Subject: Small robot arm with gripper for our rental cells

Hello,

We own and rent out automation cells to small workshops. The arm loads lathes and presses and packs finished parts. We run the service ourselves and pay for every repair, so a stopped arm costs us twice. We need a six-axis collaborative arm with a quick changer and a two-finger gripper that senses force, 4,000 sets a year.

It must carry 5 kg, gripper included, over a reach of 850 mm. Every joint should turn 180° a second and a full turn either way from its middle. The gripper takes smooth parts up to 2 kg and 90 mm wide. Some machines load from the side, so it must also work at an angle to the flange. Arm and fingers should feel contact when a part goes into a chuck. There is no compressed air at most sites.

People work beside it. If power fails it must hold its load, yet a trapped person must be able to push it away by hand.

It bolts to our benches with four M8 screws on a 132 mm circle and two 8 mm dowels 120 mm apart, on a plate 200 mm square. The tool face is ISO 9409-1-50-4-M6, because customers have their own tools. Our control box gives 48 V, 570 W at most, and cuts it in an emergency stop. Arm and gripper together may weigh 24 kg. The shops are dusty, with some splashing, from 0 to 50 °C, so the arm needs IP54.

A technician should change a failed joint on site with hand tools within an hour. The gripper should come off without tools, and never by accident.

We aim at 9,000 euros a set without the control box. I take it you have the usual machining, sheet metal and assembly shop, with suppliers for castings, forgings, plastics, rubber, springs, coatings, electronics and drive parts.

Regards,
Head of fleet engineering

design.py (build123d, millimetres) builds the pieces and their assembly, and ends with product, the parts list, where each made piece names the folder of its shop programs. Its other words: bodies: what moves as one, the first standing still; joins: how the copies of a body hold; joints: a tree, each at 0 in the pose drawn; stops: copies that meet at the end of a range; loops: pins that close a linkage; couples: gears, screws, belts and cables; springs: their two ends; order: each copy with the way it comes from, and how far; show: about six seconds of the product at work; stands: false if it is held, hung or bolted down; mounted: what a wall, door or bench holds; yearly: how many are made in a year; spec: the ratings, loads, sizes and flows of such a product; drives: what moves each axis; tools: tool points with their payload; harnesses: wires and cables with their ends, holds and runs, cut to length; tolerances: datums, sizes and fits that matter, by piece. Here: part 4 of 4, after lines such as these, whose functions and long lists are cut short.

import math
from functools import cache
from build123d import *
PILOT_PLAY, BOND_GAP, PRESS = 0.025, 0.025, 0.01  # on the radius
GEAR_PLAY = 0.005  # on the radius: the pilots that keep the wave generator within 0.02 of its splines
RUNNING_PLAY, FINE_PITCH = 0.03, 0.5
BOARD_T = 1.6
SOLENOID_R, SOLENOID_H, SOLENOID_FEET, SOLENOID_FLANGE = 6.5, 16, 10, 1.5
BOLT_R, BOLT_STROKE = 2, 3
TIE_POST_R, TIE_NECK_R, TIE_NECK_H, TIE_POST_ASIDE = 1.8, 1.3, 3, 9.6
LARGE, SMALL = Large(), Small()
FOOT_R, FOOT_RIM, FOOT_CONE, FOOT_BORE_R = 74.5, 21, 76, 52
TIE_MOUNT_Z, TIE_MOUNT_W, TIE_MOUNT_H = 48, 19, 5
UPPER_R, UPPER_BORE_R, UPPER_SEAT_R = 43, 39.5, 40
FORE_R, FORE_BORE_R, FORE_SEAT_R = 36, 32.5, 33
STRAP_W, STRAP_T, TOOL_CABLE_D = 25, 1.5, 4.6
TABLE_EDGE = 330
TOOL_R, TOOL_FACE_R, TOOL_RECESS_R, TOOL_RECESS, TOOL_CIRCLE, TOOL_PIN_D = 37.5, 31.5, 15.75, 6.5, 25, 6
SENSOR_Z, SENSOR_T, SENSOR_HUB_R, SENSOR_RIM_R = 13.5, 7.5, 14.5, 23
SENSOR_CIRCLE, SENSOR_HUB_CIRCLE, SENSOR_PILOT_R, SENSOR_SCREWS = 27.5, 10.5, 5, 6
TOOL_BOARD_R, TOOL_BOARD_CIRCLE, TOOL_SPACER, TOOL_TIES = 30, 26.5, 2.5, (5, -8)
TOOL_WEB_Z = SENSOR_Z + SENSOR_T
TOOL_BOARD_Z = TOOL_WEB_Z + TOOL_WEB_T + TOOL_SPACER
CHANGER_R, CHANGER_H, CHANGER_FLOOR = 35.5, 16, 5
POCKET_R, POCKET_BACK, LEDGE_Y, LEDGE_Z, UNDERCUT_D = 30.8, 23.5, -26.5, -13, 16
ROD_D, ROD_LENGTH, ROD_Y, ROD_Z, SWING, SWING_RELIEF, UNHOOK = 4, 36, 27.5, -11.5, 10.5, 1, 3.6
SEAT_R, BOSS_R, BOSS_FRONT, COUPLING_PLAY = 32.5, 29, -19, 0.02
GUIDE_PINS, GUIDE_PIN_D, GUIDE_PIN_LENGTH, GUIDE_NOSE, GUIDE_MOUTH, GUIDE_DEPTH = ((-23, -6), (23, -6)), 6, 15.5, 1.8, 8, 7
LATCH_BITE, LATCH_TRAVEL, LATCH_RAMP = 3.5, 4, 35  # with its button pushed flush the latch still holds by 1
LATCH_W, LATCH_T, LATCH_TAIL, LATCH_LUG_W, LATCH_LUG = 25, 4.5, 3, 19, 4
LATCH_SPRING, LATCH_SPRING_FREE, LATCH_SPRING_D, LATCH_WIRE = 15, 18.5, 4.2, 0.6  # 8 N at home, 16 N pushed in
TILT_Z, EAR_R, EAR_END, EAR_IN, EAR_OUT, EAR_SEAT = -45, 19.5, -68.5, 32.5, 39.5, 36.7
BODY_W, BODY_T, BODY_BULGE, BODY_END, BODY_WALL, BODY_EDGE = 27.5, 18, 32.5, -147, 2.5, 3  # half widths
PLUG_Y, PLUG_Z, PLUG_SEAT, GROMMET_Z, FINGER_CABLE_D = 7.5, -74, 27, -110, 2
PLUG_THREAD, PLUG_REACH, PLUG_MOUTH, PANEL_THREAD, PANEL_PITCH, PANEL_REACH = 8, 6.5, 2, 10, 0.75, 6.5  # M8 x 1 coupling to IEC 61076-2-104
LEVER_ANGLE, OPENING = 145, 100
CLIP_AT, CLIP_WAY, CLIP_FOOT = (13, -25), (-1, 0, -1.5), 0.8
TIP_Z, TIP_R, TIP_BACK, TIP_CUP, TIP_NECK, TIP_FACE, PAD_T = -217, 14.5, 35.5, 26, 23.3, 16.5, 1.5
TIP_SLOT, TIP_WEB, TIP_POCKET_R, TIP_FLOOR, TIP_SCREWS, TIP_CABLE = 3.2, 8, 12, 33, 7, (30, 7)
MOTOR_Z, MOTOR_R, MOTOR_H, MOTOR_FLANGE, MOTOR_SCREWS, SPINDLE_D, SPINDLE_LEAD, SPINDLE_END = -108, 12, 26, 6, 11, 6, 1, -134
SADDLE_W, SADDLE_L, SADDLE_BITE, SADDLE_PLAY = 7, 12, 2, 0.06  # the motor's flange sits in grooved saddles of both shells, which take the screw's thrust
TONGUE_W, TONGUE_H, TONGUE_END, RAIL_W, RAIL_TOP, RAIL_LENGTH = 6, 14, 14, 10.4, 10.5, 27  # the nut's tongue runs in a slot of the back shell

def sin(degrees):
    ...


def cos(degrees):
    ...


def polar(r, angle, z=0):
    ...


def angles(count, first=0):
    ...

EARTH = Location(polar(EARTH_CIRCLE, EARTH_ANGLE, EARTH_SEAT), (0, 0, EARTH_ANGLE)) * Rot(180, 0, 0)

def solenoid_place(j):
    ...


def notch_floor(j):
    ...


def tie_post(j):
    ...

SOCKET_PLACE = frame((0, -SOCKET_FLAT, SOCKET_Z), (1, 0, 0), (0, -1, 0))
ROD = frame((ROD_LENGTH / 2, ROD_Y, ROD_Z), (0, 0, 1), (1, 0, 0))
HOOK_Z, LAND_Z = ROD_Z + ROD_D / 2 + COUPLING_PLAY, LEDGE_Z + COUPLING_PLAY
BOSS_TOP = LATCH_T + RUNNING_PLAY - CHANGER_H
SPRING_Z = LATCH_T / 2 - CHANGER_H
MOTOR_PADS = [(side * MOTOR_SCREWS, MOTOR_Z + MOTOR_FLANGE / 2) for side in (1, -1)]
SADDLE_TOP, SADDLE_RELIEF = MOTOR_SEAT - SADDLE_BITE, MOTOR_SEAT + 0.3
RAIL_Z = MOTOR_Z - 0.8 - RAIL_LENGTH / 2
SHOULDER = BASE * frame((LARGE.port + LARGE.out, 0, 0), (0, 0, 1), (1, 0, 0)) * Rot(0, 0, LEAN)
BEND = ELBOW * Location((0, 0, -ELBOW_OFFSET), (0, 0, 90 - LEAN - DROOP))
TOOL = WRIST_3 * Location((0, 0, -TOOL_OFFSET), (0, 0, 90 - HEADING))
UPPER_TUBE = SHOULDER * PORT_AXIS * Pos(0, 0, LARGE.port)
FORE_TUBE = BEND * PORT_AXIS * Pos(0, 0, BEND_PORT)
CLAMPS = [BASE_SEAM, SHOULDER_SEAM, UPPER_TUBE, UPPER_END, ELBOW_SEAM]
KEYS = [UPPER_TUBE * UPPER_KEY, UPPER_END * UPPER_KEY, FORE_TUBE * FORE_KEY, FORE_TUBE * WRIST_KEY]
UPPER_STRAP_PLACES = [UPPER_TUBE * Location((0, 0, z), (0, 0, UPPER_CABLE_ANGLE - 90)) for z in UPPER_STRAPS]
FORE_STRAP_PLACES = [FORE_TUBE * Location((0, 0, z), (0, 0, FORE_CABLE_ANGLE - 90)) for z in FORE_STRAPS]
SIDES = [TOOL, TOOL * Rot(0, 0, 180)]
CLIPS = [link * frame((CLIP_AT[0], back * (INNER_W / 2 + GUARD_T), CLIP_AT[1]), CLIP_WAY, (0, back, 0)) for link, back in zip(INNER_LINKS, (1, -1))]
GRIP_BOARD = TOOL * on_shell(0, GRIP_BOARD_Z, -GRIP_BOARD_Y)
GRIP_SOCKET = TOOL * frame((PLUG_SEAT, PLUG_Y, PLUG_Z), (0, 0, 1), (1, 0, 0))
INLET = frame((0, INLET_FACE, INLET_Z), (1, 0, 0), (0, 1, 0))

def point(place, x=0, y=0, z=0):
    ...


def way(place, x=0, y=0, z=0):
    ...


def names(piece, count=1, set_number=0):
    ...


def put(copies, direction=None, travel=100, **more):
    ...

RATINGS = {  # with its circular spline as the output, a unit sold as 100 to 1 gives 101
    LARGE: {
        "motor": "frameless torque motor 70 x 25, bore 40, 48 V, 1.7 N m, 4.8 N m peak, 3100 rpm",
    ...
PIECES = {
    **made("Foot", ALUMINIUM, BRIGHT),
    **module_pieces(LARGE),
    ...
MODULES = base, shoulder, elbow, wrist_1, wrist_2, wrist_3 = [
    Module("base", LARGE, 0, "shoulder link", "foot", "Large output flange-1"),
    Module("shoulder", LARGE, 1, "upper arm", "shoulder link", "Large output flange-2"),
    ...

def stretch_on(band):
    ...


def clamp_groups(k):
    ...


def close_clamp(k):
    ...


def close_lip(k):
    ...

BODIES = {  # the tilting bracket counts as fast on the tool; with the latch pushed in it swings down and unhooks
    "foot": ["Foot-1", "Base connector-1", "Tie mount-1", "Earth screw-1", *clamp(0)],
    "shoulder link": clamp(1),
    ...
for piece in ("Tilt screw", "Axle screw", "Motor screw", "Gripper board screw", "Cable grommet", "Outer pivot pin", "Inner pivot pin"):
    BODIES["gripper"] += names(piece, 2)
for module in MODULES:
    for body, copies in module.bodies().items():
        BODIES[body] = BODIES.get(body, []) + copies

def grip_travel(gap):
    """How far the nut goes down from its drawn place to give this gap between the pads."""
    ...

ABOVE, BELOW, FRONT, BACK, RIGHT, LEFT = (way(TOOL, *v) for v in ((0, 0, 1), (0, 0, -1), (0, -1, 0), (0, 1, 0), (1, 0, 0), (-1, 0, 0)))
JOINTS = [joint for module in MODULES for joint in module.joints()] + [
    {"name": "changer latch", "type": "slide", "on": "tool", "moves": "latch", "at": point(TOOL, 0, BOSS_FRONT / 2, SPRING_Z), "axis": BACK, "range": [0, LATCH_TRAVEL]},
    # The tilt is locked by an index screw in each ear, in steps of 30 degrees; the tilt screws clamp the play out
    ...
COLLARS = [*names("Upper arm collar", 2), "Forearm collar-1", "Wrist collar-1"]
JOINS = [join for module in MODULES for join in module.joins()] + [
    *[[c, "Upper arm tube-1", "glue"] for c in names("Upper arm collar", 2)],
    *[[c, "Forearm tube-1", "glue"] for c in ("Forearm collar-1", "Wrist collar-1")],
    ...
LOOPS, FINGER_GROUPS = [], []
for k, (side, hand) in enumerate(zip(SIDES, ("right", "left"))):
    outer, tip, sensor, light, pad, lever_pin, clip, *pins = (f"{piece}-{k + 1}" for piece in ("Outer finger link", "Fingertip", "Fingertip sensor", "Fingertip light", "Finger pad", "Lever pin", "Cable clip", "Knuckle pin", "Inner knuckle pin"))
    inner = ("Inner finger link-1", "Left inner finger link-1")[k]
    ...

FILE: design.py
ORDER = [
    *[step for module in MODULES for step in module.build()],
    *[group for k in range(len(CLAMPS) + 1) for group in clamp_groups(k)],
    *[{"group": f"pinned {c}", "steps": [put(c), put(pin, way(key, z=1), 10)]} for c, pin, key in zip(COLLARS, names("Collar pin", 4), KEYS)],
    {"group": "upper tube", "steps": [put("Upper arm tube-1"), put("@pinned Upper arm collar-1", way(UPPER_TUBE, z=-1), 40), put("@pinned Upper arm collar-2", way(UPPER_TUBE, z=1), 40)]},
    {"group": "forearm tube", "steps": [put("Forearm tube-1"), put("@pinned Forearm collar-1", way(FORE_TUBE, z=-1), 40), put("@pinned Wrist collar-1", way(FORE_TUBE, z=1), 40)]},
    {"group": "force sensor", "steps": [put("Force sensor body-1"), put("Strain gauge foil-1", ABOVE, 20)]},
    {"group": "flange", "steps": [put("Tool flange-1"), put("Flange seal-1", ABOVE, 20)]},
    {"group": "tool end", "steps": [
        put("Tool housing-1"),
        *[put(c, BELOW, 40) for c in ("@force sensor", names("Sensor screw", SENSOR_SCREWS), "@flange", names("Flange screw", SENSOR_SCREWS))],
        put("Tool socket-1", FRONT, 20),
        *[put(c, ABOVE, 40) for c in (names("Board spacer", 3), "Tool board-1", names("Tool board screw", 3))],
    ]},
    {"group": "latch", "steps": [put("Changer latch-1"), put("Latch spring-1", BACK, 20)]},
    {"group": "changer", "steps": [put("Quick changer-1"), put("Flange dowel-1", ABOVE, 20), put(names("Guide pin", 2), BELOW, 20), put("Changer rod-1", RIGHT, 50)]},
    *FINGER_GROUPS,
    {"group": "finger drive", "steps": [put(["Gripper motor-1", "Lead screw-1"]), put("Drive nut-1", BELOW, 30), put("@right finger", RIGHT, 40), put("@left finger", LEFT, 40)]},
    {"group": "gripper body", "steps": [
        put("Back shell-1"),
        put("Gripper socket-1", RIGHT, 20),
        *[put(c, FRONT, 50) for c in (names("Outer pivot pin", 2) + names("Inner pivot pin", 2), "Gripper board-1", names("Gripper board screw", 2), "Tilt axle-1", "@finger drive")],
        put(names("Axle screw", 2) + names("Motor screw", 2), BACK, 20),
        put(names("Cable grommet", 2), FRONT, 30),
        put("Front shell-1", FRONT, 40),
        put(names("Shell screw", 4), BACK, 40),
    ]},
    {"group": "gripper", "steps": [
        put("Tilting bracket-1"),
        *[put(c, ABOVE, 30) for c in ("@latch", "Latch cover-1", names("Latch screw", 4), "Changer seal-1")],
        put("@gripper body", FRONT, 70),
        put("Tilt screw-1", RIGHT, 30),
        put("Tilt screw-2", LEFT, 30),
        put("Tilt index screw-1", RIGHT, 30),
        put("Tilt index screw-2", LEFT, 30),
    ]},
    put("Foot-1"),
    put("Tie mount-1", [0, -1, 0], 30),
    put("Base connector-1", [0, 1, 0], 30),
    put("Earth screw-1", base.down, 20),
    put("@base joint", base.up), *close_clamp(0),
    put("@shoulder joint", shoulder.up), *close_clamp(1),
    put("@upper tube", way(UPPER_TUBE, z=1)), *close_clamp(2),
    put("@elbow joint", way(UPPER_TUBE, z=1)), *close_clamp(3),
    put("Elbow bend-1", elbow.down), *close_clamp(4),
    put("@forearm tube", way(FORE_TUBE, z=1)), *close_clamp(5),
    put("@wrist 1 joint", way(FORE_TUBE, z=1)), *close_lip(0),
    stretch_on("Wrist flat ring-5"),
    put("@wrist 2 joint", wrist_1.down), *close_lip(1),
    put("@wrist 3 joint", wrist_2.down), *close_lip(2),
    put("@tool end", BELOW, 40), *close_lip(3),
    *[step for module in MODULES for step in module.close()],
    put("@changer", BELOW, 30),
    put(names("Changer screw", 4), BELOW, 40),
    put("@gripper", turn={"at": point(TOOL * ROD), "axis": RIGHT, "angle": SWING}, path=[[0, -UNHOOK * cos(SWING), -UNHOOK * sin(SWING)], [0, 0, -30]]),
    put(["Gripper plug-1", "Gripper plug ring-1"], RIGHT, 30),
    put(names("Upper arm strap", 2) + names("Forearm strap", 2), in_place="wound"),
]


# Electrics
# 48 V, 6 A (12 A peak): control box, base connector, then from board to board beside the RS-485 pair.
#   The control box's slow 6.3 A fuse guards the AWG20 as far as wrist 1; a slow 3 A fuse at each wrist board's inlet guards the AWG24 (3.8 A) and the plugs behind it.
#   The box's stop circuit slows the arm and then cuts the rail; all six brake bolts drop. Pin 5 earths the foot, and bare seats and the collars' pins the links.
# Each drive board: three half bridges to the motor (J5), 12 V 0.2 A to the brake (J6), and under the board one reader for the motor's ring
#   and two, opposite each other, for the output's: their mean is free of the ring's run-out and the board's play.
# Tool board: 0, 12 or 24 V 0.6 A, two protected outputs, four inputs and RS-485 at the tool socket (J3), 3.3 V and I2C to the force sensor (J4).
# Gripper: 24 V 1.5 A, from a converter on the control box's switched 48 V, and RS-485 by the outside cable (J1), a full bridge and the encoder's inputs (J2),
#   3.3 V and I2C to each fingertip (J3, J4).
COLOURS = ["white", "brown", "green", "yellow", "grey", "pink", "blue", "red"]
GRIP_PINS = [("+24V", "1", "brown", 1.5), ("GND", "3", "blue", 1.5), ("BUS_A", "2", "white", 0.05), ("BUS_B", "4", "black", 0.05)]
TOOL_NETS = ["AI2", "AI3", "DI1", "DI0", "+24V", "DO1", "DO0", "GND"]
FREE_LENGTHS = {
    "Large motor": 78, "Large brake": 40, "Large power tail": 42, "Large data tail": 25, "Large power head": 30, "Large data head": 42,
    "Wrist motor": 75, "Wrist brake": 31, "Wrist power tail": 34, "Wrist data tail": 22, "Wrist power head": 44, "Wrist data head": 38,
    "inlet": 42, "earth": 50, "upper arm": 397,
    "base": 230, "shoulder": 168, "elbow": 540, "wrist 1": 150, "wrist 2": 127,
    "wrist 3 power": 106, "wrist 3 data": 104, "tool power": 9, "tool data": 9,
    "tool socket": 14, "force sensor": 45, "gripper socket": 31, "gripper motor": 25,
    "finger inside": 50, "finger loop": 63, "finger end": 54,
    "wrist loop": 930, "forearm cable": 167, "elbow loop": 520, "upper arm cable": 210, "base loop": 520,
}


def run(name, start, *way_points, **more):
    return {"via": [start, FREE_LENGTHS[name], *way_points], **more}


def lead(copy, place, at, out, row, pitch):
    return {"on": copy, "by": "lead", "at": point(place, *at), "out": way(place, *out), "row": way(place, *row), "pitch": pitch}


def solder_cups(copy, place, reach, cups):
    """The back of a panel connector."""
    return {"on": copy, "by": "solder", "at": point(place, z=-reach), "out": way(place, z=-1), "pins": {str(k + 1): point(place, x, y, -reach) for k, (x, y, _) in enumerate(cups)}}


def wires(nets, start, end, size, colours, amps, first_pin=1):
    return [[net, f"{start}.{k + first_pin}", f"{end}.{k + 1}", f"{size} {colours[k]}", amps] for k, net in enumerate(nets)]


def power_pair(gauge, amps, start="power in", fused=False):
    return wires(("+48V>+48V_IN" if fused else "+48V", "GND"), start, "power out", f"AWG{gauge} torsion flex", ("red", "black"), amps)


def data_pair(start="data in", first_pin=1):
    return wires(("BUS_A", "BUS_B"), start, "data out", "AWG26 torsion flex", ("white", "black"), 0.05, first_pin)


def socket(m, ref, **more):
    return {"board": m("drive board"), "ref": ref, **more}


def over(m, ref, height, share=1):
    r, angle = m.j.sockets[ref]
    return point(m.place, *polar(share * r, angle, m.j.z_parts + height))


def motor_leads(m):
    j, angle = m.j, m.j.lead_angle
    size, amps, pitch, arch = ("AWG18 silicone", 8, 2.6, 22) if j is LARGE else ("AWG22 silicone", 1.5, 2, 16)
    root = polar(j.stator_r - 2.2, angle, j.z_stack + j.stack_h + j.winding_h / 2 - 0.5)
    rise = [point(m.place, *polar(notch_floor(j) + 4, angle, z)) for z in (j.z_plate + j.plate_t, j.z_parts + arch / 2)]
    return {
        "name": f"{m.name} motor",
        "after": m("motor stator"),
        "ends": {"motor": lead(m("motor stator"), m.place, root, polar(1, angle), polar(1, angle + 90), pitch), "drive": socket(m, "J5", after=m("drive board"))},
        "runs": [run(f"{j.name} motor", "motor", *rise, over(m, "J5", arch), "drive")],
        "wires": wires("UVW", "motor", "drive", size, ("red", "white", "black"), amps),
    }


def brake_leads(m):
    return {
        "name": f"{m.name} brake",
        "after": m("drive board"),
        "ends": {"brake": lead(m.solenoid, m.place * solenoid_place(m.j), (0, 0, SOLENOID_H), (0, 0, 1), (1, 0, 0), 2), "drive": socket(m, "J6")},
        "runs": [run(f"{m.j.name} brake", "brake", over(m, "J6", 14), "drive")],
        "wires": wires(("+12V", "BRAKE"), "brake", "drive", "AWG26 silicone", ("red", "blue"), 0.2),
    }


def up_the_tube(m):
    """The loose, fine-stranded wires take up the joint's turn by twisting in the cable tube."""
    return [point(m.place, z=z) for z in (m.j.z_spline - 8, 0)]


def grommet(m):
    return {"by": m("bus grommet"), "at": point(m.place, z=m.j.z_board + BOARD_T / 2), "along": m.up, "after": m("bus grommet")}


def heads(m, side):
    """From a module's grommet to its two sockets on the tube's side."""
    return [
        run(f"{m.j.name} power head", "grommet", over(m, "J1", 10, 0.3) if m.j is LARGE else over(m, "J1", 20, 0.6), f"power {side}"),
        run(f"{m.j.name} data head", "grommet", over(m, "J2", 17, 0.6), f"data {side}", cover="twisted"),
    ]


def out_of_the_port(m):
    j = m.j
    return [point(m.place, j.r - j.wall, 3, j.port_hole_rise + 2), point(m.place, j.port - 8, 0, j.port_hole_rise / 2)]


def post_tie(m):
    x, y = tie_post(m.j)
    return {"tie": m("bearing plate"), "at": point(m.place, x + 0.5, y - TIE_POST_R - 2.8, m.j.z_tie), "along": m.up}


def tails(m, tie, side):
    """From a module's cable tie to its two sockets on the port's side."""
    return [
        run(f"{m.j.name} power tail", tie, over(m, "J3", 23 if m.j is LARGE else 16, 1.15), f"power {side}"),
        run(f"{m.j.name} data tail", tie, over(m, "J4", 13, 1.1), f"data {side}", cover="twisted"),
    ]


def joint_link(port, tube, gauge, amps, between=()):
    """The bus between one module's port and its neighbour's cable tube."""
    near, far, last = ("in", "out", tube) if port.number < tube.number else ("out", "in", port)
    return {
        "name": f"{tube.name} bus",
        "after": port("bearing plate"),
        "ends": {
            f"power {near}": socket(port, "J3", after=port("drive board")),
            f"data {near}": socket(port, "J4", after=port("drive board")),
            f"power {far}": socket(tube, "J1", after=f"@{last.name} joint"),
            f"data {far}": socket(tube, "J2", after=f"@{last.name} joint"),
        },
        "holds": {"tie": post_tie(port), "grommet": grommet(tube)},
        "runs": [*tails(port, "tie", near), run(tube.name, "tie", *out_of_the_port(port), *between, *up_the_tube(tube), "grommet"), *heads(tube, far)],
        "wires": power_pair(gauge, amps, fused=last.j is SMALL) + data_pair(),
    }


def tool_link():
    """Each pair is tied down to the tool board before its plug."""
    pairs = list(zip(("power", "data"), ("J1", "J2"), TOOL_TIES, ({}, {"cover": "twisted"})))
    return {
        "name": "wrist 3 bus",
        "after": "Tool board-1",
        "ends": {f"{kind} in": socket(wrist_3, ref, after="@tool end") for kind, ref, *_ in pairs} | {f"{kind} out": {"board": "Tool board-1", "ref": ref} for kind, ref, *_ in pairs},
        "holds": {"grommet": grommet(wrist_3)} | {f"{kind} tie": {"tie": "Tool board-1", "at": point(TOOL, x, 0, TOOL_BOARD_Z + BOARD_T + 2.2), "along": way(TOOL, x=-x)} for kind, _, x, _ in pairs},
        "runs": [
            *heads(wrist_3, "in"),
            *[run(f"wrist 3 {kind}", f"{kind} tie", *up_the_tube(wrist_3), "grommet", **cover) for kind, _, _, cover in pairs],
            *[run(f"tool {kind}", f"{kind} out", f"{kind} tie") for kind, *_ in pairs],
        ],
        "wires": power_pair(24, 0.7) + data_pair(),
    }


def finger_cable(k):
    side, hand, back = SIDES[k], "RL"[k], (1, -1)[k]
    inside = [point(side, 13, -5 * back, MOTOR_Z + MOTOR_H), point(side, 16, -2 * back, MOTOR_Z + MOTOR_FLANGE)]
    loop = [point(side, 40, back, GROMMET_Z - 4), point(side, 44, 5 * back, GROMMET_Z - 16), point(side, 36, 11 * back, GROMMET_Z - 32)]
    cores = [[net, str(pin + 1), str(pin + 1), COLOURS[pin], 0.05] for pin, net in enumerate(("+3V3", "GND", f"SDA_{hand}", f"SCL_{hand}"))]
    return {
        "name": f"fingertip {hand}",
        "after": f"Cable grommet-{k + 1}",
        "ends": {
            "board": {"board": "Gripper board-1", "ref": f"J{3 + k}"},
            "sensor": lead(f"Fingertip sensor-{k + 1}", side, (TIP_CABLE[0], back * TIP_CABLE[1], TIP_Z + 10), (0, 0, 1), (1, 0, 0), 0.5),
        },
        "holds": {
            "grommet": {"by": f"Cable grommet-{k + 1}", "at": point(side, BODY_W - 0.8, 0, GROMMET_Z), "along": way(side, x=1)},
            "clip": {"by": f"Cable clip-{k + 1}", "at": point(CLIPS[k], z=CLIP_FOOT + FINGER_CABLE_D / 2), "along": way(CLIPS[k], x=1)},
        },
        "runs": [run("finger inside", "board", *inside, "grommet"), run("finger loop", "grommet", *loop, "clip"), run("finger end", "clip", "sensor")],
        "cables": [{"kind": "4x0.05 robot cable", "d": FINGER_CABLE_D, "from": "board", "to": "sensor", "cores": cores}],
    }


def gripper_cable():
    """Strapped outside the arm, with a service loop at the wrists and one at the elbow for their whole travel."""
    straps = [(f"{link} strap-{k + 1}", places[k], r) for link, places, r in (("Forearm", FORE_STRAP_PLACES, FORE_R), ("Upper arm", UPPER_STRAP_PLACES, UPPER_R)) for k in (1, 0)]
    wrist_loop = [(88, 4, -72), (100, -5, -48), (80, -20, -15), (15, -42, 38), (-32, -38, 85), (-52, -12, 125), (-45, 28, 142), (-8, 55, 125), (2, 52, 70), (-15, 50, 0), (-20, 85, -45), (-15, 125, -5), (0, 90, 60), (4, 82, 115), (-2, 130, 150)]  # its slack hangs in a U behind the tool
    elbow_loop = [(74, 51, 3), (35, 58, 12), (5, 59, 25), (-35, 50, 42), (-64, 8, 65), (-42, -52, 87), (-8, -89, 101)]
    base_loop = [(-105, 40, 130), (-45, 160, 35)]
    return {
        "name": "gripper cable",
        "ends": {
            "plug": {"on": "Gripper socket-1", "drawn": "Gripper plug-1", "by": "M8 4", "at": point(GRIP_SOCKET, z=29), "out": RIGHT},
            "box": {"by": "open", "at": [20, TABLE_EDGE, TOOL_CABLE_D / 2], "out": [0, -1, 0.1]},  # the rest of its 5 m hangs slack over the table's edge, and pays out as the base turns
        },
        "holds": {f"strap {k + 1}": {"by": copy, "at": point(place, r + TOOL_CABLE_D / 2, 0, STRAP_W / 2), "along": way(place, z=-1)} for k, (copy, place, r) in enumerate(straps)},
        "runs": [
            run("wrist loop", "plug", *[point(TOOL, *p) for p in wrist_loop], "strap 1"),
            run("forearm cable", "strap 1", "strap 2"),
            run("elbow loop", "strap 2", *[point(BEND, *p) for p in elbow_loop], "strap 3"),
            run("upper arm cable", "strap 3", "strap 4"),
            run("base loop", "strap 4", point(SHOULDER, LARGE.port, 62, -30), *base_loop, "box"),
        ],
        "cables": [{"kind": "4x0.25 screened robot cable", "d": TOOL_CABLE_D, "from": "plug", "to": "box", "cores": [[net, pin, pin, colour, amps] for net, pin, colour, amps in GRIP_PINS]}],
    }


HARNESSES = [
    *[leads(m) for m in MODULES for leads in (motor_leads, brake_leads)],
    {
        "name": "base bus",
        "after": "Base connector-1",
        "ends": {
            "inlet": solder_cups("Base connector-1", INLET, 12, [*[polar(4, a) for a in angles(4, 45)], polar(0, 0)]),
            "earth": {"on": "Earth screw-1", "by": "ring M4", "at": point(EARTH), "out": way(EARTH, x=-1), "row": base.down, "after": "Earth screw-1"},
            "power out": socket(base, "J1", after="@base joint"),
            "data out": socket(base, "J2", after="@base joint"),
        },
        "holds": {"tie": {"tie": "Tie mount-1", "at": [0, FOOT_BORE_R - TIE_MOUNT_H - 2.6, TIE_MOUNT_Z], "along": base.up}, "grommet": grommet(base)},
        "runs": [run("inlet", "inlet", "tie"), run("earth", "inlet", "earth"), run("base", "tie", [0, 25, FOOT_CONE - 8], *up_the_tube(base), "grommet"), *heads(base, "out")],
        "wires": power_pair(20, 6, "inlet") + data_pair("inlet", 3) + [["PE", "inlet.5", "earth.1", "AWG18 silicone green-yellow"]],
    },
    joint_link(base, shoulder, 20, 4.8),
    {
        "name": "upper arm bus",
        "after": "@elbow joint",
        "ends": {"power in": socket(shoulder, "J3"), "data in": socket(shoulder, "J4"), "power out": socket(elbow, "J3"), "data out": socket(elbow, "J4")},
        "holds": {"lower tie": post_tie(shoulder), "upper tie": post_tie(elbow)},
        "runs": [
            *tails(shoulder, "lower tie", "in"),
            run("upper arm", "lower tie", *out_of_the_port(shoulder), *out_of_the_port(elbow)[::-1], "upper tie", cover="twisted"),
            *tails(elbow, "upper tie", "out"),
        ],
        "wires": power_pair(20, 3.5) + data_pair(),
    },
    joint_link(wrist_1, elbow, 20, 2.4, [point(FORE_TUBE), point(BEND, 15, 0, 15)]),
    joint_link(wrist_2, wrist_1, 24, 1.8),
    joint_link(wrist_3, wrist_2, 24, 1.2),
    tool_link(),
    {
        "name": "tool socket",
        "after": "Tool board-1",
        "ends": {"board": {"board": "Tool board-1", "ref": "J3"}, "socket": solder_cups("Tool socket-1", TOOL * SOCKET_PLACE, 6, [*[polar(2, a) for a in angles(7)], polar(0, 0)])},
        "runs": [run("tool socket", "board", "socket")],
        "wires": wires(TOOL_NETS, "board", "socket", "AWG28 silicone", COLOURS, 0.6),
    },
    {
        "name": "force sensor",
        "after": "Tool board-1",
        "ends": {"foil": lead("Strain gauge foil-1", TOOL, (0, 4, TOOL_WEB_Z + 1.4), (0, 1, 0), (1, 0, 0), 1), "board": {"board": "Tool board-1", "ref": "J4"}},
        "runs": [run("force sensor", "foil", point(TOOL, 0, SENSOR_HUB_R, TOOL_BOARD_Z), point(TOOL, 8, SENSOR_HUB_R, TOOL_BOARD_Z + 14), "board")],
        "wires": wires(("+3V3", "GND", "SDA", "SCL"), "foil", "board", "AWG30", COLOURS, 0.05),
    },
    {
        "name": "gripper socket",
        "after": "Gripper board-1",
        "ends": {"socket": solder_cups("Gripper socket-1", GRIP_SOCKET, PANEL_REACH, [polar(1.7, a) for a in angles(4, 45)]), "board": {"board": "Gripper board-1", "ref": "J1"}},
        "runs": [run("gripper socket", "socket", point(GRIP_BOARD, 17, -12, 14), point(GRIP_BOARD, 12, -8, 18), "board")],
        "wires": [[net, f"socket.{pin}", f"board.{k + 1}", f"AWG26 silicone {colour}", amps] for k, (net, pin, colour, amps) in enumerate(GRIP_PINS)],
    },
    {
        "name": "gripper motor",
        "after": "@finger drive",
        "ends": {"motor": lead("Gripper motor-1", TOOL, (0, -8, MOTOR_Z + MOTOR_H), (0, 0, 1), (1, 0, 0), 1.3), "board": {"board": "Gripper board-1", "ref": "J2"}},
        "runs": [run("gripper motor", "motor", "board")],
        "wires": wires(("M1", "M2", "+3V3", "GND", "ENC_A", "ENC_B"), "motor", "board", "AWG26 silicone", COLOURS, 1.4),
    },
    finger_cable(0),
    finger_cable(1),
    gripper_cable(),
]
SADDLE_WALLS = [{"at": [x, -SADDLE_TOP - 1, z + side * (MOTOR_FLANGE + SADDLE_PLAY) / 2], "place": 0.02} for x, z in MOTOR_PADS for side in (1, -1)]
TOLERANCES = {
    "Tilt axle": {"datums": [[0, 4, -EAR_IN]], "features": [{"at": [0, 4, EAR_IN], "place": 0.03}]},
    "Tool flange": {"features": [{"at": [TOOL_RECESS_R, 0, 3], "size": "H7"}, {"at": [TOOL_FACE_R, 0, 3], "size": "h8"}, {"at": [0, -TOOL_CIRCLE, 3], "size": "H7"}]},
    "Quick changer": {
        "datums": [[SEAT_R, 0, -CHANGER_H]],
        "features": [{"at": [10, LEDGE_Y - 2, LEDGE_Z], "place": 0.02}, {"at": [15, ROD_Y, ROD_Z], "position": 0.04}, *[{"at": [x, y, -2], "position": 0.02} for x, y in GUIDE_PINS]],
    },
    "Tilting bracket": {
        "datums": [[SEAT_R - 1, 0, -CHANGER_H]],
        "features": [{"at": [0, ROD_Y, HOOK_Z], "place": 0.02}, {"at": [18, 5, BOSS_TOP], "place": 0.02}, *[{"at": [x, y, BOSS_TOP - 3], "position": 0.02} for x, y in GUIDE_PINS]],
    },
    "Changer latch": {"datums": [[0, 0, -CHANGER_H]], "features": [{"at": [10, LEDGE_Y - 2, LAND_Z], "place": 0.01}, {"at": [0, 0, LATCH_T - CHANGER_H], "place": 0.01}]},
    "Back shell": {"features": [{"at": [side * (TONGUE_W + RUNNING_PLAY) / 2, -RAIL_TOP - 2, RAIL_Z], "place": 0.012} for side in (1, -1)] + SADDLE_WALLS},
    "Front shell": {"features": SADDLE_WALLS},
    "Drive nut": {"features": [{"at": [side * TONGUE_W / 2, TONGUE_END - 2, 0], "place": 0.012} for side in (1, -1)]},
}
for j, flanges in ((LARGE, ["Large"]), (SMALL, ["Wrist", "Long"])):
    TOLERANCES[f"{j.name} cable tube"] = {"features": [{"at": [j.tube_r + 2 * PRESS, 0, j.z_spline - 3], "size": "js6"}]}
    pilot, seats = [j.gear_r, 0, j.z_hat], ([j.ball_r, 0, j.z_front + j.ball_h / 2], [j.stator_r, 0, j.z_stack + 5])
    TOLERANCES[f"{j.name} housing"] = {"datums": [[j.gear_circle, 0, j.z_seat], pilot], "features": [{"at": pilot, "size": "H6"}, *[{"at": seat, "size": "H6", "position": 0.02} for seat in seats]]}
    spigot = [j.stator_r - GEAR_PLAY, 0, j.z_plate - 1]
    TOLERANCES[f"{j.name} bearing plate"] = {"features": [{"at": spigot, "size": "h6"}]}
    TOLERANCES |= {f"{name} output flange": {"features": [{"at": [j.tube_r, 0, j.z_spline - 3], "size": "JS6"}]} for name in flanges}

OPEN = grip_travel(OPENING) - 0.5
LIFTED = {"shoulder": -2, "elbow": 16, "wrist 1": 14}
LOWERED = {"shoulder": 0, "elbow": 0, "wrist 1": 0}
product = {
    "name": "Six-axis collaborative robot arm with two-finger gripper",
    "yearly": 4000,
    "pieces": PIECES,
    "bodies": BODIES,
    "joins": JOINS,
    "joints": JOINTS,
    "stops": [{"joint": f"{m.name} brake", "at": at, "between": [m.bolt, m.solenoid]} for m in MODULES for at in (0, BOLT_STROKE)]
    + [{"joint": "changer latch", "at": at, "between": ["Changer latch-1", "Tilting bracket-1"]} for at in (0, LATCH_TRAVEL)],
    "springs": [{"copy": "Latch spring-1", "from": ["latch", point(TOOL, 0, LATCH_TAIL, SPRING_Z)], "to": ["tool", point(TOOL, 0, LATCH_TAIL + LATCH_SPRING, SPRING_Z)]}],
    "loops": LOOPS,
    "couples": [m.couple() for m in MODULES] + [{"follows": "lead screw", "drive": "grip", "ratio": 360 / SPINDLE_LEAD, "between": ["Lead screw-1", "Drive nut-1"]}],
    "drives": [{"joint": m.name, "by": m("motor stator", "motor rotor"), **RATINGS[m.j]["drive"], "speed": 180, "brake": True} for m in MODULES]
    + [{"joint": "grip", "by": ["Gripper motor-1", "Lead screw-1"], "rated": 440, "peak": 500, "speed": 20}],  # rated for the moment of gripping; the screw then holds by itself
    # The arm's 5 kg take in the changer, the gripper and the 2 kg that this holds
    "tools": [{"on": "Tool flange-1", "at": point(TOOL), "payload_kg": 5}, {"on": "Finger pad-1", "at": point(TOOL, TIP_FACE - PAD_T, 0, TIP_Z - 5), "payload_kg": 2}],
    "tolerances": TOLERANCES,
    "harnesses": HARNESSES,
    "order": ORDER,
    "show": [
        {"move": {**LIFTED, "grip": OPEN}, "seconds": 0.9},
        {"move": LOWERED, "seconds": 0.6},
        {"move": {"grip": 0}, "seconds": 0.9},
        {"move": {"base": 40, "shoulder": -8, "elbow": 48, "wrist 1": -10, "wrist 2": 60, "wrist 3": -45}, "seconds": 1.2},
        {"move": {"base": 90, "shoulder": -26, "elbow": 29, "wrist 1": 3, "wrist 2": 0, "wrist 3": -90}, "seconds": 1.2},
        {"move": {"grip": OPEN}, "seconds": 0.9},
        {"move": {"base": 0, **LIFTED, "wrist 3": 0}, "seconds": 1.2},
        {"move": {**LOWERED, "grip": 0}, "seconds": 0.9},
    ],
    "stands": False,
    "mounted": ["Foot-1"],
    # 20.6 kg of arm with its cable to the control box, 0.2 kg of changer and 0.98 kg of gripper.
    # IP54 is the arm's, bolted to a closed plate; the gripper's body has no seal at its parting and finger slot
    "spec": {"grams": 21780, "volts": 48, "watts": 570, "ip": 54, "celsius": [0, 50], "mates": [["Foot-1", "PCD 132"], ["Tool flange-1", "PCD 50"]]},
}
